A company that equips factories and warehouses with driverless transport needs a small driverless low-lift pallet truck. It will sell the trucks in fleets under its own traffic control. Today people with hand trucks move pallets between machines and storage, and the aisles are too tight for larger vehicles.

The truck backs under a pallet standing on the floor, lifts it clear, carries it and sets it down. It finds its way without wires or marks in the floor, and works among people, so ISO 3691-4 applies. Floors are smooth, dry and indoors, at 5 to 40 °C, with short ramps. The customer's technicians service it on site.

Pallets are 800 × 1,200 and 1,000 × 1,200 mm, entered from the short side and open below. Their two openings are 100 mm high and at least 225 mm wide, on either side of a middle block up to 150 mm wide.

The maker is a sheet-metal and welding shop with its own machine tools. At this volume it will not pay for moulds or press tools.

| Target or limit | Value |
|---|---|
| Payload, centred 600 mm from the fork heel | 1,500 kg |
| Lift | 120 mm, within 5 s |
| Speed laden, main direction | at least 1.0 m/s |
| Stop from full speed, laden | within 1.0 m |
| Ramp on which it holds, laden | 5 % |
| Length / width / height | at most 1,700 / 800 / 900 mm |
| Turning radius, laden | at most 1,250 mm |
| Own mass | at most 225 kg |
| Electrical system | 48 V, about 2,100 W connected |
| Work between charges | at least 4 h |
| Volume | 300 a year |

---

Positions are in millimetres: x from the fork heel toward the drive end, y from the centre line, z from the floor.

**1. Put wheels under the load**
A truck that carries the pallet ahead of its wheels needs a counterweight. Even with the 550 mm that the length limit leaves behind 1,150 mm forks, that is 1,500 × 600/550 = 1,640 kg, against a limit of 225 kg. So load rollers go inside the forks.

The forks are 1,150 long, 175 wide and 550 across. They leave 200 for the 150 block. Lowered, their tops are at 90, which leaves 10 under the pallet.

**2. One driven, steered wheel**
Two driven wheels side by side would share an uncertain load on an uneven floor. One wheel on the centre line and two rollers always stand firmly. Two castors steady the drive end. Their soft springs take only about 150 N each, so the weight stays on the tyre, and they bottom after 10 mm.

The rollers sit at x = -680 and the drive wheel at 230. Rollers nearer the tips would enlarge the turning circle by the same amount. With the forks down, the rollers carry 14.7 kN × 830/910 = 13.4 kN of payload, or about 7 kN each with the frame.

**3. Lift inside an 80 mm fork**
Each roller hangs on a lever with a 150 arm and a 36 crank. The crank cannot grow: its pivot is at z = 30.5, the rod's eye has a radius of 16, and 30.5 + 36 + 16 = 82.5 lies just under the sheet at 85. The rod force follows: 7 kN × 150/36 = 29 kN.

Push rods would swing the rollers toward the heel, to about -635, and leave 14.7 × 35/865 = 0.6 kN of payload on the drive tyre. Pull rods move them to -725 and leave 14.7 × 125/955 = 1.9 kN. Grip decides for pull rods. The rollers sit outboard of the forks' middles so that the rods can pass.

- Rods: C45, M20. The thread core carries 29,000/259 = 112 MPa; normalised C45 yields at about 300.
- Rod eyes: 42CrMo4, quenched and tempered, because only 4.5 of wall fits round the bush.
- Pins: 20 mm. Two bushes bear 29,000/(2 × 15 × 20) = 48 MPa, of about 140 allowed.
- Load rollers: 85 diameter, nylon on a steel core that gives two 6204 bearings a firm seat.

Thread pitches of 1 and 1.5 change a rod by 0.5 a turn, which moves the roller by 2. This levels the forks.

**4. One ram, level forks**
Rockers below and links above, both 150 long, form a parallelogram between the fork frame and the drive frame. The rockers also pull the rods, so one ram raises both ends.

It lifts the payload and about 80 kg of forks and linkage: 15.5 kN. A 40 mm ram gives 1,257 mm² × 16 MPa = 20 kN. An electric screw would need its motor, thrust bearing and brake in the 255 between the ram's pins. The ram needs only a hose, and a check valve holds the load. At 35 mm/s it takes 15.5 × 35 = 543 W from an 800 W pack. A burst valve guards against hose failure.

**5. Frames**
The ram pushes down on hangers under a 12 mm S355 deck that is slotted for the ram and towers. A 60 high cross beam bridges the front of the slots. Taken alone it sees about 160 MPa. The fork channels are 5 mm S355, each with a welded tube against twisting.

**6. A wheel unit that turns in a short head**
The motor sits on one side of the 180 mm wheel and the brake and encoder on the other, with a 25:1 reducer inside the hub. Everything swings within a radius of 115, leaving about 6 to the skirt in front.

| Axis | Needed | Available |
|---|---|---|
| Traction, level, rolling drag taken as 1.5 % | 250 N × 0.09 = 23 N m | 75 N m rated |
| Traction, 5 % ramp, short | 1,084 N × 0.09 = 98 N m | 200 N m peak |
| Steering at standstill, all friction at the tyre's edge | 0.8 × 3,000 N × 0.035 = 84 N m | 120 N m rated |
| Lift | 15.5 kN | 20 kN |

The 3,000 N wheel load is an estimate. The steering bearing has a static rating of 50.9 kN. A 200 W motor with a 40:1 gearbox drives the turntable through 18 and 96 teeth.

**7. Seeing pallets and people**
A lidar that stands through the roof navigates. A safety scanner looks out under the front cover at 168, and a contact edge runs round the bumper. Hinged paddles at the heels report the pallet. Forks first, only the tip sensors look ahead, so speed is held to 0.3 m/s.

**8. Leads and hose**
Steered leads rise through the hollow bearing and twist in a loop. Fork leads cross the lift in slack loops. The hose makes one arch of radius 100; its least radius is 90.

**Making**
- Frames, levers and covers: laser-cut, folded where needed, and welded. This needs jigs but no dedicated dies.
- Steering bearing's seat: machined after the deck is welded.
- Pins, hubs and rollers: turned. Yoke cheeks and rod eyes: milled.
- Turntable and pinion: hobbed.
- Pinion and lead guards: PA12 powder printing, since moulds are ruled out.
- Bought: steering motor, traction stator and rotor, reducer, brake, bearings, ram, power pack, battery, castors, sensors and all electronics but the IO board.

**Assembly and service**
1. Weld and machine the drive frame; fit castors, turntable, scanner and ram.
2. Build each linkage on the bench, lift it into its fork, and pass the rocker shaft through.
3. Roll the fork frame in; pin rockers, ram and upper links.
4. Fit the power pack, electronics and steering motor; screw the wheel unit on from below.
5. Fit lidar and battery, bleed the hydraulics, and level the forks from below; windows in the rod guards give access to the front lock nuts.
6. Fit the covers with six M8 screws, then the contact edge and the sling labels.

For service, with the truck raised and the unit's three leads unplugged and freed from their clip, four M8 screws release the wheel unit downward.

**Check**

| Target | Verdict |
|---|---|
| 1,500 kg | To be tested: ram, rods and their bushes hold statically by calculation; fatigue of the rods' threads and eyes must be worked out before release; forks, levers and welds still need a load test |
| 120 mm in 5 s | Met: 120/35 = 3.4 s |
| 1.0 m/s | Met: 3,000/25 = 120 rpm gives 1.13 m/s; forks first only 0.3 |
| Stop in 1.0 m | To be tested: 2,200 N on 1,700 kg needs 0.49 m, about 0.7 with delays, if the tyre grips, which must be measured: it needs less than 2,200/3,000 = 0.73, as braking drive end first adds to its load |
| 5 % ramp | To be tested: the brake's 2,200 N exceeds the 834 N needed, but grip with the forks downhill is estimated to end at 6.5 %; climbing takes 1,084 N, about all of it, so a grippier tyre may be needed. Forks must be up on ramps: a crest takes 910/4 × 0.05 = 11, and lowered they clear 10 |
| Length, width, height | Met: 1,540 (1,553 halfway through the lift), 706 and 796 over bumper and antennas |
| Turning radius | Met: 1,115 with the forks up, the worst case |
| 225 kg | Estimated at 200; to be weighed |
| 48 V, 2,100 W | Met: motors 2,000 W, electronics about 110 W |
| 4 h | To be tested: 1,440 Wh allows 360 W on average, but steady laden travel takes 250 × 1.13 + 110 = 393 W before losses; the buyer's duty cycle decides whether the battery must grow |
| Pallets | Met in size: 10 over the forks, 25 beside each; steering into that gap is to be tested |
| ISO 3691-4 | Missed forks first: the tip sensors are plain light sensors, not safety-rated, so people must be kept out of that path; drive end first, to be tested. Before release, safety-rated detection over the full width of truck and load must take over from them, muted only while the forks enter a pallet, at 0.3 m/s in a marked zone; this may cost length and mass |
| 300 a year | Needs no moulds or press tools; hours per truck against the shop's capacity are to be worked out |
| 5 to 40 °C | To be tested: heat under the hood at 40 °C |
| Traffic control | Open: computer and radio are fitted, the interface must be agreed with the buyer |

Weak spots: the thin rod eyes, the slow reverse, and the lifting eyes. These stand ahead of the centre of gravity, so a truck hung from them alone tips, and hoisting needs a third sling round the forks. That sling's place, at x = -500 and so well behind the centre of gravity, is marked by a yellow label on each fork's outer wall and must be shown in the manual before release. The model still lacks the safety-rated detection for travel forks first.

design.py (build123d, millimetres) builds the pieces and their assembly, and ends with product, the parts list, where each made piece names the folder of its shop programs. Its other words: bodies: what moves as one, the first standing still; joins: how the copies of a body hold; joints: a tree, each at 0 in the pose drawn; stops: copies that meet at the end of a range; loops: pins that close a linkage; couples: gears, screws, belts and cables; rolls: how it runs on the floor; springs: their two ends; cables: drawn only; order: each copy with the way it comes from, and how far; show: about six seconds of the product at work; along: threaded on before the wire is fixed; carries: the load of its use; yearly: how many are made in a year; spec: the ratings, loads, sizes and flows of such a product; drives: what moves each axis; tools: tool points with their payload; unit: two parts of one bought reducer or screw. Part 1 of 4:

FILE: design.py
"""Driverless low-lift pallet truck: 1500 kg, 120 mm of lift, one steered drive wheel.

x runs from the fork tips to the drive end with the fork heel at 0; the right side is -y.
Of each pair of copies the right one comes first.
"""

from math import acos, atan2, cos, degrees, dist, pi, radians, sin, tan

from build123d import *


SIDES = (-1, 1)
UP, DOWN, AHEAD, BACK, LEFT, RIGHT = (0, 0, 1), (0, 0, -1), (1, 0, 0), (-1, 0, 0), (0, 1, 0), (0, -1, 0)
BASE = (Align.CENTER, Align.CENTER, Align.MIN)
HUNG = (Align.CENTER, Align.CENTER, Align.MAX)
CLEAR = {3: 3.4, 4: 4.5, 5: 5.5, 6: 6.6, 8: 9, 10: 11}  # clearance holes
PITCH = {3: 0.5, 4: 0.7, 5: 0.8, 6: 1, 8: 1.25, 10: 1.5}
CAP_HEAD = {3: (5.5, 2.5), 4: (7, 3), 5: (8.5, 4), 6: (10, 5), 8: (13, 6)}  # ISO 4762: head, key
BUTTON_HEAD = {4: (7.6, 2.2, 2.5), 6: (10.5, 3.3, 4), 8: (14, 4.4, 5)}  # ISO 7380: head, height, key
CLINCH = {4: (5.4, 7.9, 2), 6: (8.7, 11, 4)}  # self-clinching nuts: hole, body, height
WELD_NUT = (10.5, 14, 6.5)  # DIN 929 M8: hole, across flats, height
NUT = {5: (8, 3.5), 6: (10, 5.2), 8: (13, 4), 10: (16, 8.4), 12: (18, 6), 16: (24, 8), 22: (27, 6)}  # nuts, and the M5 bolt's head: across flats, height
PLATE = 12  # the frames' plate

# Forks, for 800 x 1200 and 1000 x 1200 pallets that are open below, with openings 100 high
FORK_L, FORK_W, FORK_SPAN, FORK_T, FORK_BEND = 1150, 175, 550, 5, 7.5
FORK_TOP, FORK_BOTTOM = 90, 10
FORK_Y = (FORK_SPAN - FORK_W) / 2
NOSE_X = -1025  # where the taper begins
NOSE_TIP_W, NOSE_R, NOSE_BOTTOM = 90, 15, 46
NOSE_STEP_X, NOSE_STEP = -1094, (39, 27)
RAMP_X = -985
RAMP = (NOSE_STEP[1] - FORK_BOTTOM) / (RAMP_X - NOSE_STEP_X)
WINDOW_L, WINDOW_W = 66, 70
TOP_HOLE, TOP_HOLES_X, TOP_HOLES_Y = 12, (-958, -838, -166, -42), (151, 207)
SIDE_SCREW_Z, PIVOT_SCREWS_X, GUARD_SCREWS_X = 25, (-966, -785), (-324, -192, -12)
COUNTERSINK = 13.5  # ISO 10642 M6
GUARD_T, GUARD_TOP, GUARD_X, GUARD_PLAY = 3, 36, (-340, -2), 0.5
GUARD_WINDOW, GUARD_WINDOW_X = (30, 140), -40  # under the rod's lock nut when the forks are up
STIFFENER, STIFFENER_L, STIFFENER_Y = (80, 40, 3, FORK_BEND), 625, 230  # tube: width, height, wall, corner
CONDUIT_D, CONDUIT_WALL, CONDUIT_X, CONDUIT_Y = 12, 1.5, (-730, -70), 118
TIP_SENSOR_Z, TIP_SENSOR_SINK = 64, 1.5
SLING_AT, SLING_LABEL = (-500, 45), (60, 40, 0.2)  # the third sling goes round the forks here; the label's width, height and thickness

# Carriage
CARRIAGE_T, CARRIAGE_DEEP, CARRIAGE_TOP, CARRIAGE_RIM = 6, 45, 222, 5
ROD_WAY, ROD_WAY_R = (115, 190), (6, 16)  # in the carriage plate, for rods and leads: inner and outer edge, and their corners
PADDLE_WINDOW_R = 6  # the lower corners, where the plate carries the fork
SHOULDER_Z, SHOULDER_Y = 160, 213
EYE_X, EYE_Y, EYE_TURN = 25, 117, 30
PADDLE_AT, PADDLE_Y, PADDLE_W, PADDLE_T = (14, 178), 172, 60, 2
PADDLE_UP, PADDLE_DOWN, PADDLE_EAR, PADDLE_SWING, PADDLE_PIN, PADDLE_SPACER = 24, 64, 6, 22, 6, 3
BRACKET_T, BRACKET_W, BRACKET_BACK = 3, 73, 18
PADDLE_FLAG = (10, 20)  # the flag's lower edge over the pivot, at its root and tip: it leaves the switch with the pallet 10 from the heel
PADDLE_SPRING_Z, PADDLE_SWITCH, SPRING_STUD = -18, (9, 15), (5, 10, 6.5)
PADDLE_SPRING = dict(wire=0.9, outer=8.5, active_coils=8, free_length=40, fitted_length=BRACKET_BACK + PADDLE_AT[0] - PADDLE_T)

# Lift linkage: a parallelogram, with pull rods to the roller levers
LIFT = 120
ARM = (138, LIFT / 2)  # run and rise of the rockers and upper links, forks down
ROCKER_AT, LEVER_AT = (27, 30.5), (-830, 30.5)
CRANK, ROCKER_LEAN, LEVER_LEAN = 36, 24, 5  # these keep the forks level to about 0.2
ROCKER_SPREAD, LEVER_SPREAD = 6, 45  # degrees of extra plate on the side that a rod pulls toward
ROLLER_D, ROLLER_W, ROLLER_X, ROLLER_Y = 85, 64, -680, 217
ENTRY_D, ENTRY_W, ENTRY_AT, ENTRY_AXLE = 46, 60, (-1000, 30), 12
PIN, PIVOT, SHAFT = 16, 20, 22
PIN_LEAD, BUSH_LEAD, PIN_NOSE = 0.5, 1, 1  # lead-in chamfers
# Bushes and spring pins are drawn as fitted, without the oversize that they are sold with
PLAY = 0.04  # off each shaft that runs in a bush
LINK_T, EYE_R, ROD_W, ROD_Y = 10, 16, 32, 154.5
LINK_BUSH = (PIN, 18, 10, 24, 1)  # bore, outside, length, flange, its thickness
ROD_BUSH = (PIVOT, 23, 16.5, 30, 1.5)
PIVOT_BUSH = (PIVOT, 23, 25)
SHAFT_BUSH = (SHAFT, 25, 20, 32, 1.5)
BOSS_D, BOSS_T = 36, 8  # on towers and lugs, for the shaft bushes
SIDE_PLAY = 0.6  # beside each welded or folded plate
CHEEK_OFF = ROD_W / 2 + ROD_BUSH[4] + SIDE_PLAY + LINK_T / 2  # from the rod to the middle of a plate beside it
HUB_D, HUB_EYE_R, PIVOT_PLATE_T, PIVOT_PLATE_TOP = 38, 23.5, 8, 58
PIVOT_PLATE_X = (-1020, -770)
FORK_INSIDE = FORK_W - 2 * FORK_T
ROD_END_L, ROD_END_NECK, ROD_THREAD, ROD_TAPPED, ROD_DRILLED = 72, 26, 20, 32, 38
EYE_PITCH, ROD_PITCH = 1, 1.5  # at the lever and at the rocker: a turn of the rod changes its length by 0.5
ROD_IN, ROD_THREAD_L, ROD_FLATS = 24, 42, (17, 20)
ROD_NUT, ROD_NUT_SLOT, EYE_NUT_SLOT = (32, 6), (6, 2.5), (4, 2)  # DIN 70852 M20 x 1.5 and DIN 981 KM4
CROSS_PIN, CROSS_PIN_L, CROSS_PIN_Y = 8, 40, 222
TOWER_Y, TOWER_X, NECK_TOP = (FORK_SPAN - 2 * FORK_W + PLATE) / 2, (68, 120), 108
LUG_Y = FORK_SPAN / 2 - CARRIAGE_RIM - PLATE / 2
ROCKER_HUB_Y = (TOWER_Y + LUG_Y) / 2
ROCKER_HUB_L = LUG_Y - TOWER_Y - PLATE - 2 * (BOSS_T + SHAFT_BUSH[4] + SIDE_PLAY)
LEVER_HUB_L = FORK_INSIDE - 2 * (PIVOT_PLATE_T + SIDE_PLAY)
RAM_FOOT, RAM_HEAD, RAM_D, BARREL_D, BARREL_L, RAM_EYE_R, RAM_EYE_W = (84, 68), (92, 323), 40, 50, 224, 19, 55
RAM_PORT, RAM_FLOOR, RAM_COLLAR = 208, 24, 10
PORT_TUBE, PORT_WAY, PORT_STUD = (20, 60), 28, (13.16, 1.337, 9)  # the ram's port reaches through the cross beam; G1/4 studs: diameter, pitch, length
HOSE_D, HOSE_R, HOSE_NUT, HOSE_FERRULE, HOSE_NECK, HOSE_ELBOW = 12, 100, (19, 18), (17, 30), 10, 10
HANGER_Y, CROSSHEAD, CROSSHEAD_Z = 34, 40, 346
TOWER_TOP = CROSSHEAD_Z + CROSSHEAD + 2
UPPER_LINK_Y = TOWER_Y + PLATE / 2 + SIDE_PLAY + LINK_BUSH[4] + LINK_T / 2
POST_AT = (ROCKER_AT[0] + ARM[0], ROCKER_AT[1] + ARM[1])
LINK_AT = (RAM_HEAD[0] + ARM[0], RAM_HEAD[1] + ARM[1])
ROCKER_EAR, ROCKER_EAR_BACK, LEVER_EAR, LEVER_EAR_BACK = (
    (-CRANK * sin(radians(lean)), CRANK * cos(radians(lean))) for lean in (ROCKER_LEAN, ROCKER_LEAN + ROCKER_SPREAD, LEVER_LEAN, LEVER_LEAN - LEVER_SPREAD))
LEVER_ARM = (ROLLER_X - LEVER_AT[0], ROLLER_D / 2 - LEVER_AT[1])
HEEL_PIN = (ROCKER_AT[0] + ROCKER_EAR[0], ROCKER_AT[1] + ROCKER_EAR[1])
TOE_PIN = (LEVER_AT[0] + LEVER_EAR[0], LEVER_AT[1] + LEVER_EAR[1])
ROD_SPAN = dist(HEEL_PIN, TOE_PIN)
ROD_L = round(ROD_SPAN - 2 * (ROD_END_L - ROD_IN))
RAM_CLOSED = dist(RAM_FOOT, RAM_HEAD)
RAM_STROKE = round(dist(RAM_FOOT, (RAM_HEAD[0], RAM_HEAD[1] + LIFT)) - RAM_CLOSED)
CIRCLIP = {12: (11.5, 1, 1.8, 3.3), 16: (15.2, 1, 2.2, 3.7), 20: (19, 1.2, 2.6, 4)}  # DIN 471: groove, thickness, width, lug
GRIP_PLAY, GROOVE_PLAY, GROOVE_EDGE = 0.2, 0.3, 2.5  # a pin takes a stack that is up to 0.8 over its size

# Head
HEAD_BACK, HEAD_W, HEAD_BACK_R = 50, 642, 11
CORNER_X, CORNER_R, BOW, BOW_FLAT = 243, 86, 14, 5  # the front bows out by 14 degrees a side
BOW_R = (HEAD_W / 2 - CORNER_R) / sin(radians(BOW)) + CORNER_R - BOW_FLAT / tan(radians(BOW))
COVER_T, EAVES, CROWN, CROWN_Y = 2, 485, 518, 155
SEAM_X, SEAM, WELD_GAP = 220, 1.5, 0.2
COVER_PLAY = 1  # between the hood and the skirt, and between the front cover and the laps
COVER_PAD = (18, 0.8)  # under each cover screw; with the powder coat it fills that play there
SKIRT_IN = COVER_T + COVER_PLAY
HOOD_EDGE, HOOD_STEP, FRONT_EDGE = 232, ((157, 232), (191, 156)), 161
HOOD_SCREWS, FRONT_SCREW = ((130, 244), (201, 169)), (232, 361)
GRILLE_AT, GRILLE_RINGS, GRILLE_SPOKE = (140, 357), ((46, 54), (30, 38), (14, 23)), 11  # on both sides
SKIRT_T, SKIRT_BOTTOM, SKIRT_FRONT, SKIRT_TOP, SKIRT_RETURN = 4, 12, 156, 258, 192
SLOT_AT, SLOT_PITCH, SLOT_L, SLOT_W, SLOT_LEAN = (116, 59), 43, 64, 9, 12
BUMPER_X, BUMPER_Z, BUMPER_H, BAR_W, BUMPER_W, BUMPER_CAP = 74, 30, 30, 15, 20, 5
LAMP_Y, LAMP_Z, LAMP_SIZE, LAMP_THREAD = 215, 108, (30, 64, 14), 16
SOCKET_AT, PANEL_HOLE = (178, 112), 22.3  # charging socket
PANEL_X, PANEL_Y, PANEL_SIZE, KEY_X, STOP_X = 122, -280, (124, 44, 2), 92, 158
ROOF_SLOPE = atan2(CROWN - EAVES, HEAD_W / 2 - CROWN_Y)
MAST_X, MAST_D, MAST_H, MAST_FOOT, MAST_CIRCLE, MAST_HOLE = 170, 80, 97, 6, 54, 25
LID_X, LID_R, LID_T = 262, 80, 5
ANTENNA_Y, ANTENNA_L, ANTENNA_FOOT, ANTENNA_SWIVEL, ANTENNA_BLADE = 27, 176, 10, 28, (56, 8)
LIDAR_X, LIDAR_W, LIDAR_R, LIDAR_BASE, LIDAR_WINDOW, LIDAR_CAP, LIDAR_HOLES = 279, 90, 30, 60, (71, 50), (85, 11), 52
LAP_T, LAP_X, ROOF_LAP_X = 4, (204, 242), 124
REST, HOOD_REST_Y, FRONT_REST_Y = (16, 20, 6), 295, 190  # the covers stand on these before their screws go in: reach, height, nose
SCAN_SLOT_W, SCAN_SLOT_TOP = 480, 181  # in the front cover's lower edge, for the safety scanner
STOP_COLLAR, STOP_HEAD, STOP_H, STOP_TRAVEL, KEY_H, KEY_BOW, KEY_RING = (29, 12), 40, 33, 5, 44, 22, 20
PANEL_THREAD, PANEL_DEEP = 22, 38

# Drive frame
DECK_Z = 236
DECK_TOP = DECK_Z + PLATE
POST_W, POST_BOTTOM = 60, 70
BEAM_X, BEAM_H, BEAM_L = 134, 60, 268
RIB_X, RIB_H, POST_FOOT = 60, (12, 50), 18
LINK_POST_X, LINK_POST_TOP = (200, 262), 478
LIDAR_SHELF_T, SHELF_SCREWS_X = 6, (214, 248)
SHELF_Z, SHELF_T = 144, 12
CASTOR_AT, CASTOR_D, CASTOR_W, CASTOR_TRAIL, CASTOR_SEAT, CASTOR_STEM = (240, 236), 75, 32, 30, 98, 16
CASTOR_DROOP, CASTOR_TRAVEL = 4, 10  # down and up from a level floor
GUIDE_D, GUIDE_FLANGE, GUIDE_TOP, GUIDE_PRESS = 24, (42, 4), 176, 0.04
CASTOR_SPRING = dict(wire=3, outer=36, active_coils=4, free_length=68, fitted_length=SHELF_Z - GUIDE_FLANGE[1] - CASTOR_SEAT)  # 150 N: the weight stays on the tyre
CASTOR_CLIP_Z = GUIDE_TOP + CASTOR_DROOP
RISER_AT, RISER_D = (305, 247), 20  # cable ways through the deck, outside the safety scanner's view
SCANNER_AT, SCANNER_BASE, SCANNER_HEAD = (295, 140), (80, 15, 52), (70, 43)  # hung under the deck, it scans 168 over the floor
SCANNER_PLUG_X, SCANNER_HOLES, SCANNER_WAY = 18, (22, 52), 14
CLIP_D, CLIP_W, CLIP_T, CLIP_SCREW, TOWER_CLIP, BEAM_CLIP = 8, 10, 1.2, 12, (56, 81), (126, 264)  # P-clips at both ends of the fork leads' loops
LOOP_CLIP, LOOP_CLIP_D, LOOP_CLIP_SCREW = (207, 308), 16, 16  # holds the steered leads, 500 from their grip over the wheel
FIXTURE_HOLES = [(x, s * y) for x, y in ((170, 150), (235, 285)) for s in SIDES]  # these hold the deck on the mill

# Steered drive unit
STEER_X, WHEEL_D, WHEEL_W, RIM_D, RIM_BORE, WEB = 230, 180, 70, 150, 132, 10
AXLE_Z = WHEEL_D / 2
DRUM_D, DRUM_W, DRUM_FLANGE, WHEEL_CIRCLE = 104, 66, (130, 10), 118
HUB_BEARING, HUB_BEARING_Y, GEAR_PACK = (70, 90, 10, 78), 22, (84, 24)
YOKE_Y, YOKE_T, YOKE_R, YOKE_TOP, YOKE_RECESS = 37, 15, 68, 196, (104, 2)
YOKE_FLANK, YOKE_NECK, YOKE_EAR, YOKE_BLEND = 56, 47, (72, 14), 9  # the ears' screws go in from below, so the wheel unit drops out by itself
YOKE_SCREW_X, YOKE_DOWEL_X, YOKE_NOTCH = 64, 36, (30, 12)
LEAD_GUARD_T, LEAD_GUARD_PLAY, LEAD_SQUEEZE = 3, 0.2, 0.3
MOTOR_LEAD, ENCODER_LEAD, BRAKE_LEAD, BRAKE_LEAD_X = 9, 5, 4, -8
SPINDLE_CIRCLE, SPINDLE_SINK, MOTOR_CIRCLE, BRAKE_CIRCLE = 54, 6.5, 121, 90
YOKE_FACE = YOKE_Y + YOKE_T - YOKE_RECESS[1]  # the recess's floor: the brake stands on it, and the motor is measured from it
FRONT_BEARING, REAR_BEARING, ROLLER_BEARING = (17, 35, 10, 22.8), (15, 32, 9, 20.4), (20, 47, 14, 28.6)  # bore, outside, width, inner ring
STATOR_D, STATOR_BORE, STACK, STACK_Z, WINDING, ROTOR_BORE = 100, 75, 20, 9, 6, 62
HOUSING_D, HOUSING_L, HOUSING_ROOM, HOUSING_FLANGE, WAVE_WASHER = 110, 53, 39, (134, 6), 1.6
HOUSING_BOSS, HOUSING_END, HOUSING_RELIEF = 42, 4, (25, 1)  # the leads are joined in the ring round the bearing's boss
SPIGOT_GAP = 0.3  # under the motor housing's spigot, so that only its flange bears on the cheek
GLAND_Z, GLAND_D, GLAND_H, GLAND_SEAT = 41, 16, 14, (24, 1.5)
INPUT_D, KEY_W, KEY_L, KEY_SEAT, KEY_OVER, KEY_Z, STUB_END = 14, 5, 16, 3, 2.3, -23, -34
BRAKE_D, BRAKE_L, ENCODER_D, ENCODER_L, ENCODER_EARS = 103, 50, 38, 13, 46
TRACTION_RATIO, SEAT_PRESS = 25, 0.01  # k6 under the rotor's bearings
TYRE_PRESS = 0.09  # the tyre's band is sold 0.1 under its size, and so sits 0.2 tight
ROLLER_CORE, ROLLER_SEAT_PRESS = (56, 42), 0.02  # steel, so that the bearings sit in N7 seats: outside, bore
NYLON_PRESS = 0.5  # the nylon is shrunk on warm, and stays tight on its core when it is warm and damp
SLEW, SLEW_INNER, SLEW_OUTER, SLEW_SCREWS, SLEW_SPLIT, SLEW_SINK = (80, 165, 22), 97, 148, 10, 124, 5.4
SEAT_T, SEAT_D, SEAT_PILOT, SEAT_BORE, SEAT_FACE = 5, 112, 8, 64, (116, 1)  # the deck is spot-faced for the seat after welding
SLEW_Z = DECK_Z + SEAT_FACE[1] - SEAT_T - SLEW[2]
MODULE, RING_TEETH, PINION_TEETH, BACKLASH = 2, 96, 18, 0.15
TABLE_H, TABLE_RELIEF, TABLE_BORE, GEAR_W, PINION_W = 30, (134, 1.5), 60, 20, 24
PINION_ANGLE = -13 * 360 / RING_TEETH
PINION_Z = YOKE_TOP + TABLE_H + 2 - PINION_W
DOG_R, STOP_R, STOP_ANGLE = 88, 90, 100
PINION_GUARD_R, PINION_GUARD_T, PINION_GUARD_H, PINION_GUARD_EARS = 25, 2.5, 44, ((33, 0), (0, -33))
GEARBOX_FLANGE, GEARBOX_HOLES, GEARBOX_PILOT = (66, 8), 54, 50
GEAR_MOTOR = ((62, 80), (60, 78), (54, 22))  # gearbox, motor and encoder: diameter, length

# Power and control
PACK_AT, MANIFOLD, PACK_HOLES, TANK_D, TANK_L, PUMP_MOTOR = (112, -233), (96, 96, 50), 78, 86, 135, (76, 110)
BATTERY_AT, BATTERY, TRAY_T, TIE_SPAN, TIE_L, CLAMP = (182, 220), (214, 155, 220), 2, 232, 250, (25, 5)
SWITCH_Y, SWITCH_BRACKET_T, SWITCH_SCREWS_Z, SWITCH_L, SWITCH_GAP, LIFT_SWITCH_GAP, SENSOR_L = 62, 4, (266, 294), 40, 1, 2, 45
SPEAKER_Y, SPEAKER_W, SPEAKER_CUT, SPEAKER_HOLES, SPEAKER_T, SPEAKER_FEET = -307, 78, 73, 63, 2, 70
BACKPLANE_T, BACKPLANE_Y, BACKPLANE_Z, BACKPLANE_SCREWS_Z = 6, (-262, 128), (278, 454), (300, 436)
BOARD_AT, BOARD, BOARD_HOLES, STANDOFF, STANDOFF_WASHER = (-190, 408), (120, 80, 1.6), (110, 70), 8, 0.5
BOARD_PLUGS = {name: (-43.75 + 12.5 * (k % 8 + 2 * (k > 9)), 33 if k < 8 else -33) for k, name in enumerate(
    ["supply", "computer", "drives", "relay", "speaker", "pump", "valve", "home",
     "right lamp", "left lamp", "right paddle", "left paddle", "down", "up"])}
UNIT_EAR, UNIT_FOOT, ENCODER_FOOT, PLUG_L = 6, 3, 2, 7
# Units on the backplane: its face, y, z, size, and the sockets as (x, y, cable diameter); y = "bottom" for those in that wall
UNITS = {
    "Traction drive": (BACK, 0, 415, (130, 76, 36), {"motor": (-30, "bottom", 9), "encoder": (-50, "bottom", 5), "power": (48, "bottom", 9),
                                                    "in": (44, 20, 4), "out": (-44, -20, 4), "STO": (24, 20, 4)}),
    "Fuse block": (BACK, -196, 412, (110, 76, 42), {"battery": (-40, -22, 11), "feed": (14, -22, 7), "return": (38, -22, 7), "converter": (-12, -22, 5),
                                                   "traction": (-38, 20, 9), "steering": (-8, 20, 6), "pump": (30, 20, 9)}),
    "Main contactor": (BACK, -228, 314, (50, 50, 46), {"feed": (-12, 10, 7), "return": (12, 10, 7), "coil": (10, -14, 4), "mirror": (-10, -14, 4)}),
    "DC converter": (BACK, -158, 316, (56, 62, 26), {"power": (14, 18, 5), "board": (14, -18, 4), "computer": (-14, 18, 4), "relay": (-14, -18, 4)}),
    "Computer": (AHEAD, 16, 412, (136, 80, 42), {"power": (-50, -22, 4), "bus": (-50, 0, 4), "lidar": (-20, 22, 5), "right antenna": (20, 24, 3), "left antenna": (44, 24, 3)}),
    "Steering drive": (AHEAD, 38, 322, (110, 70, 30), {"motor": (-36, 20, 6), "encoder": (-36, -4, 5), "power": (0, -20, 6), "bus": (34, 20, 4), "STO": (-36, -24, 4)}),
    "Safety relay": (AHEAD, -186, 320, (100, 72, 26), {
        "stop": (-38, 24, 4), "key": (-19, 24, 4), "board": (0, 24, 4), "traction STO": (19, 24, 4), "scanner": (38, 24, 6),
        "bumper": (-38, 0, 4), "left tip": (19, 0, 4), "steering STO": (38, 0, 4),
        "coil": (-38, -24, 4), "mirror": (-19, -24, 4), "power": (0, -24, 4), "brake": (19, -24, 4), "right tip": (38, -24, 4)}),
}


# Places and outlines

def facing(x, y, z, way=UP, turn=0):
    """A place whose z points along way; lying down, its y is up."""
    across = AHEAD if abs(way[2]) > 0.5 else Vector(UP).cross(Vector(way))
    return Location(Plane((x, y, z), across, way)) * Rot(0, 0, turn)


def beside(at, y, side=-1, turn=0):
    """A place on the cross axis through at = (x, z), with its z toward that side."""
    return facing(at[0], y, at[1], (0, side, 0), turn)


def polar(r, angle, x=0, y=0):
    return x + r * cos(radians(angle)), y + r * sin(radians(angle))


def circle_of(d, count, first=0):
    return [polar(d / 2, first + k * 360 / count) for k in range(count)]


def square_of(w, h=None):
    return [(i * w / 2, j * (h or w) / 2) for i in SIDES for j in SIDES]


def mouths(part, *sizes):
    """The rims of the holes of these diameters."""
    return part.edges().filter_by(GeomType.CIRCLE).filter_by(lambda e: e.is_closed and round(2 * e.radius, 2) in sizes)


def link_outline(*eyes):
    """The tangent outline round circles (x, y, r), given anticlockwise."""
    pairs = list(zip(eyes, eyes[1:] + eyes[:1]))
    normals = [degrees(atan2(b[1] - a[1], b[0] - a[0]) - acos((a[2] - b[2]) / dist(a[:2], b[:2]))) for a, b in pairs]
    with BuildSketch() as outline:
        with BuildLine():
            for (a, b), here, then in zip(pairs, normals, normals[1:] + normals[:1]):
                Line(polar(a[2], here, *a[:2]), polar(b[2], here, *b[:2]))
                CenterArc(b[:2], b[2], here, (then - here) % 360)
        make_face()
    return outline.sketch


def corners(points, radius):
    """A fold through these corners. A fold is the outer face of a bent sheet, run anticlockwise:
    (start, heading, moves), each move a straight's length or a bend's (outer radius, degrees)."""
    ways = [degrees(atan2(b[1] - a[1], b[0] - a[0])) for a, b in zip(points, points[1:])]
    turns = [0, *((b - a) % 360 for a, b in zip(ways, ways[1:])), 0]
    moves = []
    for a, b, before, after in zip(points, points[1:], turns, turns[1:]):
        moves += [dist(a, b) - radius * (tan(radians(before / 2)) + tan(radians(after / 2))), (radius, after)]
    return points[0], ways[0], moves[:-1]


def fold_line(fold, inset=0):
    """The edges of a fold, so far in from its outer face."""
    start, heading, moves = fold
    here, edges = polar(inset, heading + 90, *start), []
    for move in moves:
        if isinstance(move, tuple):
            r = move[0] - inset
            centre = polar(r, heading + 90, *here)
            middle, there = (polar(r, heading - 90 + move[1] * part, *centre) for part in (0.5, 1))
            edges.append(Edge.make_three_point_arc(here, middle, there))
            heading += move[1]
        else:
            there = polar(move, heading, *here)
            edges.append(Edge.make_line(here, there))
        here = there
    return edges


def sheet_section(fold, t):
    outer, inner = fold_line(fold), fold_line(fold, t)
    return Face(Wire([*outer, Edge.make_line(outer[-1] @ 1, inner[-1] @ 1), *inner, Edge.make_line(inner[0] @ 0, outer[0] @ 0)]))


def within(fold, inset=0):
    """The area that a fold encloses, closed by a straight line."""
    edges = fold_line(fold, inset)
    return Face(Wire([*edges, Edge.make_line(edges[-1] @ 1, edges[0] @ 0)]))


def channel_fold(width, back, legs, radius):
    """A channel that opens toward -y."""
    return corners([(width / 2, legs), (width / 2, back), (-width / 2, back), (-width / 2, legs)], radius)


def front_fold(x, grow=0):
    """The head's plan from x on the right, round the front, to x on the left."""
    corner = (CORNER_R + grow, 90 - BOW)
    return (x, -HEAD_W / 2 - grow), 0, [CORNER_X - x, corner, BOW_FLAT, (BOW_R + grow, 2 * BOW), BOW_FLAT, corner, CORNER_X - x]


def skirt_fold():
    back = (HEAD_BACK_R - SKIRT_IN, 90)
    turn_in = HEAD_W / 2 - HEAD_BACK_R - SKIRT_RETURN
    return (HEAD_BACK + SKIRT_IN, -SKIRT_RETURN), -90, [turn_in, back, *front_fold(HEAD_BACK + HEAD_BACK_R, -SKIRT_IN)[2], back, turn_in]


FORK_FOLD = channel_fold(FORK_W, FORK_TOP, FORK_BOTTOM, FORK_BEND + FORK_T)
NOSE_GAP = 1.75  # the band's inner corners meet the channel; the weld fills the rest
NOSE_FOLD = corners([(NOSE_X - NOSE_GAP, FORK_W / 2), (-FORK_L, NOSE_TIP_W / 2), (-FORK_L, -NOSE_TIP_W / 2), (NOSE_X - NOSE_GAP, -FORK_W / 2)], NOSE_R)
GUARD_W = FORK_INSIDE - 2 * GUARD_PLAY
GUARD_FOLD = corners([(-GUARD_W / 2, GUARD_TOP), (-GUARD_W / 2, FORK_BOTTOM), (GUARD_W / 2, FORK_BOTTOM), (GUARD_W / 2, GUARD_TOP)], 2 * GUARD_T)
RIM_FOLD = corners([(FORK_SPAN / 2, FORK_BOTTOM), (FORK_SPAN / 2, SHOULDER_Z), (SHOULDER_Y, CARRIAGE_TOP),
                    (-SHOULDER_Y, CARRIAGE_TOP), (-FORK_SPAN / 2, SHOULDER_Z), (-FORK_SPAN / 2, FORK_BOTTOM)], 2 * CARRIAGE_RIM)
PADDLE_FOLD = corners([(BRACKET_BACK, PADDLE_W / 2), (-PADDLE_AT[0], PADDLE_W / 2), (-PADDLE_AT[0], -PADDLE_W / 2), (BRACKET_BACK, -PADDLE_W / 2)], 2 * PADDLE_T)
BRACKET_FOLD = corners([(-25, -BRACKET_W / 2), (BRACKET_BACK + BRACKET_T, -BRACKET_W / 2), (BRACKET_BACK + BRACKET_T, BRACKET_W / 2), (-25, BRACKET_W / 2)], 2 * BRACKET_T)
HOOD_FOLD = corners([(SEAM_X, HEAD_W / 2), (HEAD_BACK, HEAD_W / 2), (HEAD_BACK, -HEAD_W / 2), (SEAM_X, -HEAD_W / 2)], HEAD_BACK_R)
FRONT_FOLD = front_fold(SEAM_X + SEAM, COVER_PLAY)
ROOF_END = (HEAD_W / 2 + 10, EAVES - 10 * tan(ROOF_SLOPE))
ROOF_FOLD = corners([ROOF_END, (CROWN_Y, CROWN), (-CROWN_Y, CROWN), (-ROOF_END[0], ROOF_END[1])], 2 * COVER_T)
SKIRT_FOLD = skirt_fold()
BAR_FOLD = front_fold(BUMPER_X, BAR_W - SKIRT_IN)
TRAY_W = BATTERY[1] + 2 * TRAY_T + 1
TRAY_FOLD = corners([(-TRAY_W / 2, 24), (-TRAY_W / 2, 0), (TRAY_W / 2, 0), (TRAY_W / 2, 24)], 2 * TRAY_T)
SPEAKER_FOLD = corners([(0, GRILLE_AT[1] - DECK_TOP + 46), (0, 0), (24, 0)], 2 * SPEAKER_T)
SHOULDER = Plane((PANEL_X, PANEL_Y, EAVES + (HEAD_W / 2 + PANEL_Y) * tan(ROOF_SLOPE)), AHEAD, (0, -sin(ROOF_SLOPE), cos(ROOF_SLOPE)))
PANEL_HOLES = [(KEY_X - PANEL_X, 0), (STOP_X - PANEL_X, 0)]
BOW_X = fold_line(SKIRT_FOLD)[5].arc_center.X
LAMP_ANGLE = 90 - degrees(acos(LAMP_Y / (BOW_R - SKIRT_IN)))
LAMP_PLACES = [facing(*polar(BOW_R - SKIRT_IN, s * LAMP_ANGLE, BOW_X), LAMP_Z, (*polar(1, s * LAMP_ANGLE), 0)) for s in SIDES]
PINION_AT = polar(MODULE * (RING_TEETH + PINION_TEETH) / 2, PINION_ANGLE, STEER_X)
STOPS_AT = [polar(STOP_R, s * STOP_ANGLE, STEER_X) for s in SIDES]
TIES_AT = [(BATTERY_AT[0] + i * TIE_SPAN / 2, BATTERY_AT[1]) for i in SIDES]
SCANNER_SCREWS = [(SCANNER_PLUG_X + x, y) for x, y in square_of(*SCANNER_HOLES)]
SPEAKER_FEET_AT = [(GRILLE_AT[0] + i * SPEAKER_FEET / 2, SPEAKER_Y + 16) for i in SIDES]


# Fork frame: one weldment

def make_fork(side):
    with BuildPart() as fork:
        extrude(Plane.YZ * sheet_section(FORK_FOLD, FORK_T), -NOSE_X, BACK)
        with BuildSketch(Plane.XZ):  # the ramp begins in the walls
            Polygon((RAMP_X, FORK_BOTTOM), (NOSE_X, FORK_BOTTOM + RAMP * (RAMP_X - NOSE_X)), (NOSE_X, FORK_BOTTOM), align=None)
        extrude(amount=FORK_W, both=True, mode=Mode.SUBTRACT)
        with BuildSketch(Plane.XY.offset(FORK_TOP)):
            with Locations((ROLLER_X, side * (ROLLER_Y - FORK_Y))):
                RectangleRounded(WINDOW_L, WINDOW_W, 4)
            with Locations([(x, side * (y - FORK_Y)) for x in TOP_HOLES_X for y in TOP_HOLES_Y]):
                Circle(TOP_HOLE / 2)
        extrude(amount=-FORK_T, mode=Mode.SUBTRACT)
        with Locations([beside((x, SIDE_SCREW_Z), s * FORK_W / 2, s) for x in PIVOT_SCREWS_X + GUARD_SCREWS_X for s in SIDES]):
            CounterSinkHole(CLEAR[6] / 2, COUNTERSINK / 2, FORK_T, 90)
    return fork.part


def make_right_fork():
    return make_fork(-1)


def make_left_fork():
    return make_fork(1)


def make_nose_plate():
    with BuildPart() as plate:
        with BuildSketch() as outline:
            add(within(NOSE_FOLD))
            with Locations((NOSE_X - NOSE_GAP / 2, 0)):
                Rectangle(NOSE_GAP, FORK_W)
        extrude(outline.sketch, FORK_T, UP)
    return plate.part


def make_nose_band():
    top, wall = FORK_TOP - FORK_T, NOSE_FOLD[2][0]
    step = (NOSE_X - NOSE_GAP - NOSE_STEP_X) / -cos(radians(NOSE_FOLD[1]))
    root = FORK_BOTTOM + RAMP * (RAMP_X - NOSE_X)
    with BuildPart() as band:
        extrude(Plane.XY.offset(NOSE_BOTTOM) * sheet_section(NOSE_FOLD, FORK_T), top - NOSE_BOTTOM, UP)
        for s in SIDES:  # each wall runs down to the stepped ramp
            along = Vector(*polar(1, s * NOSE_FOLD[1]))
            with BuildSketch(Plane((NOSE_X - NOSE_GAP, s * FORK_W / 2, 0), along, along.cross(Vector(UP)))):
                Polygon((0, root), (step, NOSE_STEP[1]), (step, NOSE_STEP[0]), (wall, NOSE_BOTTOM), (0, NOSE_BOTTOM), align=None)
            extrude(amount=-s * FORK_T)
        with Locations(facing(-FORK_L, 0, TIP_SENSOR_Z, BACK)):
            Hole(12 / 2, FORK_T)  # M12 x 1 for the tip sensor
    return band.part


def make_carriage_plate():
    sill, lintel = PADDLE_AT[1] - PADDLE_DOWN - 4, FORK_TOP - FORK_T + 1
    with BuildPart() as plate:
        with BuildSketch() as outline:
            add(within(RIM_FOLD))
            with Locations([(s * PADDLE_Y, sill) for s in SIDES]):
                Rectangle(PADDLE_W + 3, PADDLE_UP + PADDLE_DOWN + 8, align=(Align.CENTER, Align.MIN), mode=Mode.SUBTRACT)
            fillet(outline.vertices().filter_by(lambda v: abs(v.Y - sill) < 0.01), PADDLE_WINDOW_R)
            with Locations([(s * sum(ROD_WAY) / 2, 0) for s in SIDES]):
                Rectangle(ROD_WAY[1] - ROD_WAY[0], 2 * lintel, mode=Mode.SUBTRACT)
            for y, r in zip(ROD_WAY, ROD_WAY_R):
                fillet(outline.vertices().filter_by(lambda v: dist((abs(v.X), v.Y), (y, lintel)) < 0.01), r)
        extrude(amount=CARRIAGE_T)
    return plate.part


def make_carriage_rim():
    with BuildPart() as rim:
        extrude(Plane.YZ.offset(CARRIAGE_T) * sheet_section(RIM_FOLD, CARRIAGE_RIM), CARRIAGE_DEEP - CARRIAGE_T, AHEAD)
        with Locations([(EYE_X, s * EYE_Y, CARRIAGE_TOP) for s in SIDES]):
            Hole(CLEAR[10] / 2, CARRIAGE_RIM)
        with Locations(beside(ROCKER_AT, FORK_SPAN / 2, 1)):  # the line reamer and the rocker shaft go in here
            Hole(SHAFT_BUSH[1] / 2 + 0.5, CARRIAGE_RIM)
    return rim.part


def make_tower():
    back, front = TOWER_X
    with BuildPart() as tower:
        with BuildSketch() as outline:
            Polygon((CARRIAGE_T, FORK_BOTTOM), (55, FORK_BOTTOM), (front, 62), (front, TOWER_TOP), (back, TOWER_TOP),
                    (back, NECK_TOP), (38, NECK_TOP), (CARRIAGE_T, 165), align=None)
            fillet(outline.vertices().filter_by(lambda v: v.X > CARRIAGE_T + 1), 7)
        extrude(amount=PLATE / 2, both=True)
        with Locations(ROCKER_AT):
            Hole(SHAFT_BUSH[1] / 2)
        with Locations(RAM_HEAD):
            Hole(PIN / 2)
        chamfer(mouths(tower, PIN), PIN_LEAD)
        with Locations((TOWER_CLIP[0], TOWER_CLIP[1] - CLIP_SCREW)):
            Hole(4 / 2)
    return tower.part


def make_shaft_lug():
    with BuildPart() as lug:
        with BuildSketch():
            Polygon((CARRIAGE_T, FORK_BOTTOM), (CARRIAGE_DEEP, FORK_BOTTOM), (CARRIAGE_DEEP, 60), (20, FORK_TOP), (CARRIAGE_T, FORK_TOP), align=None)
        extrude(amount=PLATE / 2, both=True)
        with Locations(ROCKER_AT):
            Hole(SHAFT_BUSH[1] / 2)
    return lug.part


def make_shaft_boss():
    return make_sleeve(BOSS_D, SHAFT_BUSH[1], BOSS_T, BUSH_LEAD)


def make_crosshead():
    with BuildPart() as bar:
        Box(CROSSHEAD, 2 * TOWER_Y - PLATE, CROSSHEAD)
    return bar.part


def make_head_lug():
    with BuildPart() as lug:
        with BuildSketch():
            Circle(CROSSHEAD / 2)
            Rectangle(CROSSHEAD, CROSSHEAD_Z - RAM_HEAD[1], align=(Align.CENTER, Align.MIN))
        extrude(amount=PLATE / 2, both=True)
        Hole(PIN / 2)
        chamfer(mouths(lug, PIN), PIN_LEAD)
    return lug.part


def make_thrust_pad():
    """Welded inside the fork, against a jig plate on the side screws; it takes the rod's pull and the roller's load from the pivot plate."""
    end, top = PIVOT_PLATE_X[1], FORK_TOP - 3 * FORK_T
    with BuildPart() as pad:
        with BuildSketch():
            Polygon((end, FORK_BOTTOM + 6), (end + 60, FORK_BOTTOM + 6), (end + 60, top), (end - 90, top), (end - 90, PIVOT_PLATE_TOP), (end, PIVOT_PLATE_TOP), align=None)
        extrude(amount=PIVOT_PLATE_T / 2, both=True)
    return pad.part


def make_fork_stiffener():
    """Welded under the fork's top: it keeps the open channel from twisting."""
    w, h, wall, r = STIFFENER
    with BuildPart() as tube:
        with BuildSketch():
            RectangleRounded(w, h, r)
            RectangleRounded(w - 2 * wall, h - 2 * wall, r - wall, mode=Mode.SUBTRACT)
        extrude(amount=STIFFENER_L)
    return tube.part


def make_conduit():
    with BuildPart() as tube:
        Cylinder(CONDUIT_D / 2, CONDUIT_X[1] - CONDUIT_X[0], align=BASE)
        Hole(CONDUIT_D / 2 - CONDUIT_WALL)
    return tube.part


def make_rod_guard():
    with BuildPart() as guard:
        extrude(Plane.YZ.offset(GUARD_X[0]) * sheet_section(GUARD_FOLD, GUARD_T), GUARD_X[1] - GUARD_X[0], AHEAD)
        with Locations([beside((x, SIDE_SCREW_Z), 0) for x in GUARD_SCREWS_X]):
            Hole(CLINCH[6][0] / 2)
        with BuildSketch(Plane.XY.offset(FORK_BOTTOM)):
            with Locations((GUARD_WINDOW_X, 0)):
                RectangleRounded(*GUARD_WINDOW, 6)
        extrude(amount=GUARD_T, mode=Mode.SUBTRACT)
    return guard.part


def make_paddle():
    """The pallet pushes it flush. The origin is its pivot; the ears' tops are its stop and the switch's flag."""
    with BuildPart() as paddle:
        extrude(Plane.XY.offset(-PADDLE_DOWN) * sheet_section(PADDLE_FOLD, PADDLE_T), PADDLE_UP + PADDLE_DOWN, UP)
        with BuildSketch(Plane.XZ):
            Polygon((PADDLE_EAR, -PADDLE_DOWN), (BRACKET_BACK, -PADDLE_DOWN), (BRACKET_BACK, PADDLE_FLAG[1]), (PADDLE_EAR, PADDLE_FLAG[0]), align=None)
        extrude(amount=PADDLE_W, both=True, mode=Mode.SUBTRACT)
        with Locations(beside((0, 0), 0)):
            Hole(6.2 / 2)
    return paddle.part


def make_paddle_bracket():
    swing = radians(PADDLE_SWING)
    low = (PADDLE_EAR - BRACKET_BACK * cos(swing)) / sin(swing)  # this edge stops the paddle when it is flush
    with BuildPart() as bracket:
        extrude(Plane.XY.offset(low) * sheet_section(BRACKET_FOLD, BRACKET_T), PADDLE_UP - low, UP)
        split(bisect_by=Plane(Vector(cos(swing), 0, sin(swing)) * (CARRIAGE_T - PADDLE_AT[0]), z_dir=(cos(swing), 0, sin(swing))))
        with Locations(beside((0, 0), 0)):
            Hole(PADDLE_PIN / 2)
        with Locations(beside(PADDLE_SWITCH, 0)):
            Hole(8 / 2)  # M8 x 1
    return bracket.part


def make_spring(sizes):
    with BuildPart() as spring:
        Cylinder(sizes["outer"] / 2, sizes["fitted_length"], align=BASE)
        Hole(sizes["outer"] / 2 - sizes["wire"])
    return spring.part


def make_paddle_spring():
    return make_spring(PADDLE_SPRING)


# Linkage

def make_sleeve(d, bore, length, lead=0.5, seat=None):
    """A turned tube about its middle; seat = (diameter, depth) at both ends."""
    with BuildPart() as sleeve:
        Cylinder(d / 2, length)
        Hole(bore / 2)
        if seat:
            with Locations([facing(0, 0, s * length / 2, (0, 0, s)) for s in SIDES]):
                Hole(seat[0] / 2, seat[1])
        ends = sleeve.edges().filter_by(GeomType.CIRCLE).group_by(Axis.Z)
        chamfer(ends[0] + ends[-1], lead)
    return sleeve.part


def make_pin(d, grip, length=None, groove=None):
    """A pin about its middle, with a circlip groove each side of the grip."""
    floor, width = groove or (CIRCLIP[d][0], CIRCLIP[d][1] + GROOVE_PLAY)
    with BuildPart() as pin:
        Cylinder((d - PLAY) / 2, length or grip + 2 * (width + GROOVE_EDGE))
        chamfer(pin.edges().filter_by(GeomType.CIRCLE), PIN_NOSE)
        with BuildSketch(Plane.XZ):
            with Locations([(floor / 2, s * (grip + width) / 2) for s in SIDES]):
                Rectangle(d, width, align=(Align.MIN, Align.CENTER))
        revolve(axis=Axis.Z, mode=Mode.SUBTRACT)
    return pin.part


LINK_GRIP = 2 * CHEEK_OFF + LINK_T + GRIP_PLAY
UPPER_GRIP = UPPER_LINK_Y + LINK_T / 2 - TOWER_Y + PLATE / 2 + SIDE_PLAY
UPPER_PIN_Y = TOWER_Y - PLATE / 2 + UPPER_GRIP / 2
HEAD_GRIP = 2 * (UPPER_LINK_Y + SIDE_PLAY) + LINK_T
FOOT_GRIP = 2 * HANGER_Y + PLATE + GRIP_PLAY
ROLLER_GAP = 2 * (ROLLER_Y - ROD_Y - CHEEK_OFF) - LINK_T
AXLE_GRIP = ROLLER_GAP + 2 * LINK_T + GRIP_PLAY
PADDLE_GRIP = BRACKET_W + SIDE_PLAY


def make_link_pin():
    return make_pin(PIVOT, LINK_GRIP)


def make_upper_pin():
    return make_pin(PIN, UPPER_GRIP)


def make_head_pin():
    return make_pin(PIN, HEAD_GRIP)


def make_foot_pin():
    return make_pin(PIN, FOOT_GRIP)


def make_roller_axle():
    return make_pin(PIVOT, AXLE_GRIP)


def make_entry_axle():
    return make_pin(ENTRY_AXLE, ENTRY_W + 2 * SIDE_PLAY, FORK_INSIDE - 0.5)


def make_paddle_pin():
    return make_pin(PADDLE_PIN, PADDLE_GRIP, groove=(5, 0.9))


def make_pivot_shaft():
    """The fork's walls keep it in."""
    with BuildPart() as shaft:
        Cylinder((PIVOT - PLAY) / 2, FORK_INSIDE - 0.5)
        chamfer(shaft.edges().filter_by(GeomType.CIRCLE), 1)
    return shaft.part


def make_rocker_shaft():
    with BuildPart() as shaft:
        Cylinder((SHAFT - PLAY) / 2, 2 * LUG_Y + PLATE - 2)
        chamfer(shaft.edges().filter_by(GeomType.CIRCLE), 1)
        with Locations([facing(0, 0, s * CROSS_PIN_Y, LEFT) for s in SIDES]):
            Hole(CROSS_PIN / 2)
    return shaft.part


def make_rocker_hub():
    with BuildPart() as hub:
        add(make_sleeve(HUB_D, SHAFT, ROCKER_HUB_L))
        with Locations(facing(0, 0, CROSS_PIN_Y - ROCKER_HUB_Y, LEFT)):
            Hole(CROSS_PIN / 2)
    return hub.part


def make_rocker_plate():
    with BuildPart() as plate:
        extrude(link_outline((0, 0, HUB_EYE_R), (*ARM, 18), (*ROCKER_EAR, EYE_R), (*ROCKER_EAR_BACK, EYE_R)), LINK_T / 2, both=True)
        Hole(HUB_D / 2 + 0.1)
        with Locations(ARM, ROCKER_EAR):
            Hole(PIVOT / 2)
        chamfer(mouths(plate, PIVOT), PIN_LEAD)
    return plate.part


def make_upper_link():
    with BuildPart() as link:
        extrude(link_outline((0, 0, 18), (*ARM, 18)), LINK_T / 2, both=True)
        with Locations((0, 0), ARM):
            Hole(LINK_BUSH[1] / 2)
        chamfer(mouths(link, LINK_BUSH[1]), BUSH_LEAD)
    return link.part


def make_lever_hub():
    return make_sleeve(HUB_D, PIVOT_BUSH[1], LEVER_HUB_L)


def make_lever_cheek():
    with BuildPart() as cheek:
        extrude(link_outline((0, 0, HUB_EYE_R), (*LEVER_ARM, 19), (*LEVER_EAR, EYE_R)), LINK_T / 2, both=True)
        Hole(HUB_D / 2 + 0.1)
        with Locations(LEVER_EAR, LEVER_ARM):
            Hole(PIVOT / 2)
        chamfer(mouths(cheek, PIVOT), PIN_LEAD)
    return cheek.part


def make_lever_ear():
    with BuildPart() as ear:
        extrude(link_outline((0, 0, HUB_EYE_R), (*LEVER_EAR_BACK, EYE_R), (*LEVER_EAR, EYE_R)), LINK_T / 2, both=True)
        Hole(HUB_D / 2 + 0.1)
        with Locations(LEVER_EAR):
            Hole(PIVOT / 2)
        chamfer(mouths(ear, PIVOT), PIN_LEAD)
    return ear.part


def make_pivot_plate():
    tip, end = PIVOT_PLATE_X
    low = FORK_BOTTOM + 2
    with BuildPart() as plate:
        with BuildSketch() as outline:
            Polygon((tip, low + RAMP * (RAMP_X - tip)), (RAMP_X, low), (end, low), (end, PIVOT_PLATE_TOP), (tip, PIVOT_PLATE_TOP), align=None)
            fillet(outline.vertices(), 3)
        extrude(amount=PIVOT_PLATE_T / 2, both=True)
        with Locations(LEVER_AT):
            Hole(PIVOT / 2)
        with Locations(ENTRY_AT):
            Hole(ENTRY_AXLE / 2)
        chamfer(mouths(plate, PIVOT, ENTRY_AXLE), PIN_LEAD)
        with Locations([(x, SIDE_SCREW_Z) for x in PIVOT_SCREWS_X]):
            Hole(6 / 2)
    return plate.part


def make_load_roller():
    with BuildPart() as roller:
        add(make_sleeve(ROLLER_D, ROLLER_CORE[0] - NYLON_PRESS, ROLLER_W, 1))
    return roller.part


def make_roller_core():
    with BuildPart() as core:
        add(make_sleeve(*ROLLER_CORE, ROLLER_W, 1, (ROLLER_BEARING[1] - ROLLER_SEAT_PRESS, ROLLER_BEARING[2])))
    return core.part


def make_entry_roller():
    return make_sleeve(ENTRY_D, ENTRY_AXLE + 0.2, ENTRY_W, 1)


def make_bearing_spacer():
    return make_sleeve(27, PIVOT + 0.5, ROLLER_W - 2 * ROLLER_BEARING[2], 0.3)


def make_pull_rod():
    """Turned by its flats, from below with the forks up and both pins in, it sets the fork's level: 2 at the roller for each turn."""
    flats, length = ROD_FLATS
    with BuildPart() as rod:
        Cylinder(ROD_THREAD / 2, ROD_L, align=BASE)
        chamfer(rod.edges().filter_by(GeomType.CIRCLE), 1)
        with Locations([(s * (flats + ROD_THREAD) / 2, 0, ROD_L / 2) for s in SIDES]):
            Box(ROD_THREAD, ROD_THREAD, length, mode=Mode.SUBTRACT)
    return rod.part


def make_tapped_eye(pitch):
    """Solid, with its thread toward -x; the neck clears the hub as the crank leans over."""
    necks = [polar(CRANK, s * (90 + ROD_END_NECK)) for s in SIDES]
    with BuildPart() as eye:
        with BuildSketch():
            with Locations((-ROD_END_L, 0)):
                Rectangle(ROD_END_L - EYE_R * sin(radians(ROD_END_NECK)), 2 * EYE_R, align=(Align.MIN, Align.CENTER))
            with Locations(necks):
                Circle(CRANK - EYE_R, mode=Mode.SUBTRACT)
            Circle(EYE_R)
        extrude(amount=ROD_W / 2, both=True)
        Hole(ROD_BUSH[1] / 2)
        chamfer(mouths(eye, ROD_BUSH[1]), BUSH_LEAD)
        with Locations(facing(-ROD_END_L, 0, 0, BACK)):
            Hole(ROD_THREAD / 2, ROD_TAPPED)
            Hole((ROD_THREAD - pitch) / 2, ROD_DRILLED)
    return eye.part


def make_rod_eye():
    return make_tapped_eye(EYE_PITCH)


def make_rod_end():
    return make_tapped_eye(ROD_PITCH)

# Drive frame: one weldment

def make_deck():
    with BuildPart() as deck:
        with BuildSketch():
            add(within(SKIRT_FOLD, SKIRT_T))
            with BuildSketch(mode=Mode.SUBTRACT):  # open to the back: the ram, and the towers with their cable loops
                with Locations((HEAD_BACK, 0)):
                    RectangleRounded(2 * (RAM_HEAD[0] + BARREL_D / 2 + 3 - HEAD_BACK), 2 * HANGER_Y - PLATE, 20)
                with Locations([(HEAD_BACK, s * (TOWER_Y + 10)) for s in SIDES]):
                    RectangleRounded(2 * (TOWER_X[1] + 4 - HEAD_BACK), 40, 4)
                with Locations([(HOOD_SCREWS[0][0], s * HEAD_W / 2) for s in SIDES]):
                    RectangleRounded(22, 40, 3)
        extrude(amount=PLATE)
        for d, places in (
            (SLEW[0], [(STEER_X, 0)]), (CLEAR[5], [(STEER_X + x, y) for x, y in circle_of(SLEW_INNER, SLEW_SCREWS)]),
            (GEARBOX_PILOT, [PINION_AT]), (5, [(PINION_AT[0] + x, PINION_AT[1] + y) for x, y in square_of(GEARBOX_HOLES)]),
            (4, [(PINION_AT[0] + x, PINION_AT[1] + y) for x, y in PINION_GUARD_EARS]), (TANK_D + 2, [PACK_AT]), (8, [(PACK_AT[0] + x, PACK_AT[1] + y) for x, y in square_of(PACK_HOLES)]),
            (9, FIXTURE_HOLES), (8, STOPS_AT + [(STEER_X + DOG_R, 0)]), (6, TIES_AT), (5, SPEAKER_FEET_AT), (RISER_D, [(RISER_AT[0], s * RISER_AT[1]) for s in SIDES]),
            (CLEAR[4], [(SCANNER_AT[0] + x, SCANNER_AT[1] + y) for x, y in SCANNER_SCREWS]), (SCANNER_WAY, [(SCANNER_AT[0] + SCANNER_PLUG_X, SCANNER_AT[1])]),
        ):
            with Locations(places):
                Hole(d / 2)
        with Locations(facing(STEER_X, 0, 0, DOWN)):
            Hole(SEAT_FACE[0] / 2, SEAT_FACE[1])
        chamfer(mouths(deck, SLEW[0]).sort_by(Axis.Z)[0], PIN_LEAD)
    return deck.part


def make_pivot_post():
    with BuildPart() as post:
        with Locations((0, POST_BOTTOM - POST_AT[1])):
            Box(POST_W, DECK_Z - POST_BOTTOM, ROD_W, align=(Align.CENTER, Align.MIN, Align.CENTER))
        Hole(ROD_BUSH[1] / 2)
        chamfer(mouths(post, ROD_BUSH[1]), BUSH_LEAD)
    return post.part


def make_hanger():
    with BuildPart() as hanger:
        with BuildSketch():
            Circle(24)
            Rectangle(48, DECK_Z - RAM_FOOT[1], align=(Align.CENTER, Align.MIN))
        extrude(amount=PLATE / 2, both=True)
        Hole(PIN / 2)
        chamfer(mouths(hanger, PIN), PIN_LEAD)
    return hanger.part


def make_cross_beam():
    with BuildPart() as beam:
        with BuildSketch():
            Polygon((-BEAM_L / 2, 0), (BEAM_L / 2, 0), (BEAM_L / 2, 25), (TOWER_Y - 20, BEAM_H), (20 - TOWER_Y, BEAM_H), (-BEAM_L / 2, 25), align=None)
        extrude(amount=PLATE / 2, both=True)
        with Locations((0, RAM_FOOT[1] + RAM_PORT - DECK_TOP - 1)):
            Hole(PORT_WAY / 2)
        with Locations([(SWITCH_Y, z - DECK_TOP) for z in SWITCH_SCREWS_Z]):
            Hole(6 / 2)
        with Locations([(s * (BEAM_CLIP[0] - CLIP_SCREW), BEAM_CLIP[1] - DECK_TOP) for s in SIDES]):
            Hole(4 / 2)
    return beam.part


def make_deck_rib():
    """Over each hanger: it takes the ram's pull to the cross beam."""
    beam = BEAM_X - PLATE / 2
    with BuildPart() as rib:
        with BuildSketch():
            Polygon((RIB_X, 0), (beam, 0), (beam, RIB_H[1]), (beam - 16, RIB_H[1]), (RIB_X, RIB_H[0]), align=None)
        extrude(amount=PLATE / 2, both=True)
    return rib.part


def make_link_post():
    """Its foot runs back to the cross beam, under the hose."""
    (back, front), beam, foot = LINK_POST_X, BEAM_X + PLATE / 2, DECK_TOP + POST_FOOT
    with BuildPart() as post:
        with BuildSketch() as outline:
            Polygon((beam, DECK_TOP), (front, DECK_TOP), (front, LINK_POST_TOP), (back, LINK_POST_TOP), (back, foot), (beam, foot), align=None)
            fillet(outline.vertices().filter_by(lambda v: (v.X, v.Y) == (back, foot)), 16)
        extrude(amount=PLATE / 2, both=True)
        with Locations(LINK_AT):
            Hole(PIN / 2)
        chamfer(mouths(post, PIN), PIN_LEAD)
        with Locations((LOOP_CLIP[0] + LOOP_CLIP_SCREW, LOOP_CLIP[1])):
            Hole(4 / 2)
        with Locations([facing(front, z, 0, AHEAD) for z in BACKPLANE_SCREWS_Z] + [facing(x, LINK_POST_TOP, 0, LEFT) for x in SHELF_SCREWS_X]):
            Hole(6 / 2, 14)
            Hole(5 / 2, 17)
    return post.part


def make_castor_shelf():
    with BuildPart() as shelf:
        with BuildSketch():
            add(within(SKIRT_FOLD, SKIRT_T))
            with Locations((POST_AT[0], ROD_Y + ROD_W / 2)):
                Rectangle(HEAD_W, HEAD_W, align=Align.MIN, mode=Mode.INTERSECT)
            with Locations((RISER_AT[0] + RISER_D / 2, RISER_AT[1])):  # clear of the cable way
                SlotOverall(2 * RISER_D, RISER_D, mode=Mode.SUBTRACT)
            with Locations((SCANNER_AT[0] + RISER_D, SCANNER_AT[1])):  # and of the safety scanner
                RectangleRounded(SCANNER_BASE[0] + 4 + 2 * RISER_D, SCANNER_BASE[0] + 4, SCANNER_BASE[1], mode=Mode.SUBTRACT)
        extrude(amount=SHELF_T / 2, both=True)
        with Locations(CASTOR_AT):
            Hole(GUIDE_D / 2)
        chamfer(mouths(shelf, GUIDE_D), PIN_LEAD)
    return shelf.part


def make_skirt():
    with BuildPart() as skirt:
        extrude(Plane.XY.offset(SKIRT_BOTTOM) * sheet_section(SKIRT_FOLD, SKIRT_T), SKIRT_TOP - SKIRT_BOTTOM, UP)
        with BuildSketch(Plane.XZ):
            with Locations((SEAM_X - 4, SKIRT_FRONT)):
                RectangleRounded(200, 200, 3, align=Align.MIN)
            with Locations([(SLOT_AT[0], SLOT_AT[1] + k * SLOT_PITCH) for k in range(4)]):
                Ellipse(SLOT_L / 2, SLOT_W / 2, SLOT_LEAN)
            with Locations(HOOD_SCREWS):
                Circle(WELD_NUT[0] / 2)
        extrude(amount=HEAD_W, both=True, mode=Mode.SUBTRACT)
        with Locations(LAMP_PLACES):
            Hole(LAMP_THREAD / 2 + 0.25, 2 * SKIRT_T)
        with Locations(beside(SOCKET_AT, HEAD_W / 2, 1)):
            Hole(PANEL_HOLE / 2, 2 * SKIRT_T)
        with Locations(beside((BUMPER_X + 16, BUMPER_Z), -HEAD_W / 2)):  # the bumper's lead
            Hole(8 / 2, 2 * SKIRT_T)
    return skirt.part


def make_bumper_bar():
    with BuildPart() as bar:
        extrude(sheet_section(BAR_FOLD, BAR_W), BUMPER_H / 2, both=True)
        with Locations(beside((BUMPER_X + 16, 0), BAR_FOLD[0][1])):
            Hole(8 / 2, BAR_W)
    return bar.part


def make_castor_guide():
    low, flange = CASTOR_SEAT + CASTOR_TRAVEL - SHELF_Z, GUIDE_FLANGE[1]
    with BuildPart() as guide:
        Cylinder((GUIDE_D + GUIDE_PRESS) / 2, GUIDE_TOP - SHELF_Z, align=BASE)
        Cylinder(GUIDE_FLANGE[0] / 2, flange, align=HUNG)
        Cylinder(27 / 2, -low, align=HUNG)  # centres the spring and stops the castor
        Hole(CASTOR_STEM / 2)
        ends = guide.edges().filter_by(GeomType.CIRCLE).group_by(Axis.Z)
        chamfer(ends[0] + ends[-1], 0.5)
    return guide.part


def make_castor_spring():
    return make_spring(CASTOR_SPRING)


# Steered drive unit

def gear_outline(teeth):
    """Involute teeth of 20 degrees; one points along x."""
    pitch = MODULE * teeth / 2
    base, root, tip = pitch * cos(radians(20)), pitch - 1.25 * MODULE, pitch + MODULE
    involute = lambda r: tan(acos(min(base / r, 1))) - acos(min(base / r, 1))
    half = lambda r: degrees((pi * MODULE / 2 - BACKLASH) / (2 * pitch) + involute(pitch) - involute(r))
    low = max(base, root)
    step, edges = 360 / teeth, []
    for a in (k * step for k in range(teeth)):
        for s in SIDES:
            edges.append(Edge.make_three_point_arc(*[polar(r, a + s * half(r)) for r in (low, (low + tip) / 2, tip)]))
            if low > root:
                edges.append(Edge.make_line(polar(root, a + s * half(low)), polar(low, a + s * half(low))))
        edges.append(Edge.make_three_point_arc(*[polar(tip, a + s * half(tip)) for s in (-1, 0, 1)]))
        edges.append(Edge.make_three_point_arc(polar(root, a + half(low)), polar(root, a + step / 2), polar(root, a + step - half(low))))
    return Face(Wire(edges))


YOKE_MID = YOKE_Y + YOKE_T / 2
YOKE_SCREWS = square_of(2 * YOKE_SCREW_X, 2 * YOKE_MID)
YOKE_DOWELS = [(-s * YOKE_DOWEL_X, s * YOKE_MID) for s in SIDES]
OUTER_RING_SCREWS = circle_of(SLEW_OUTER, SLEW_SCREWS, 180 / SLEW_SCREWS)
BRAKE_SCREWS = circle_of(BRAKE_CIRCLE, 3, -90)
TABLE_FLOOR = SLEW_Z - YOKE_TOP
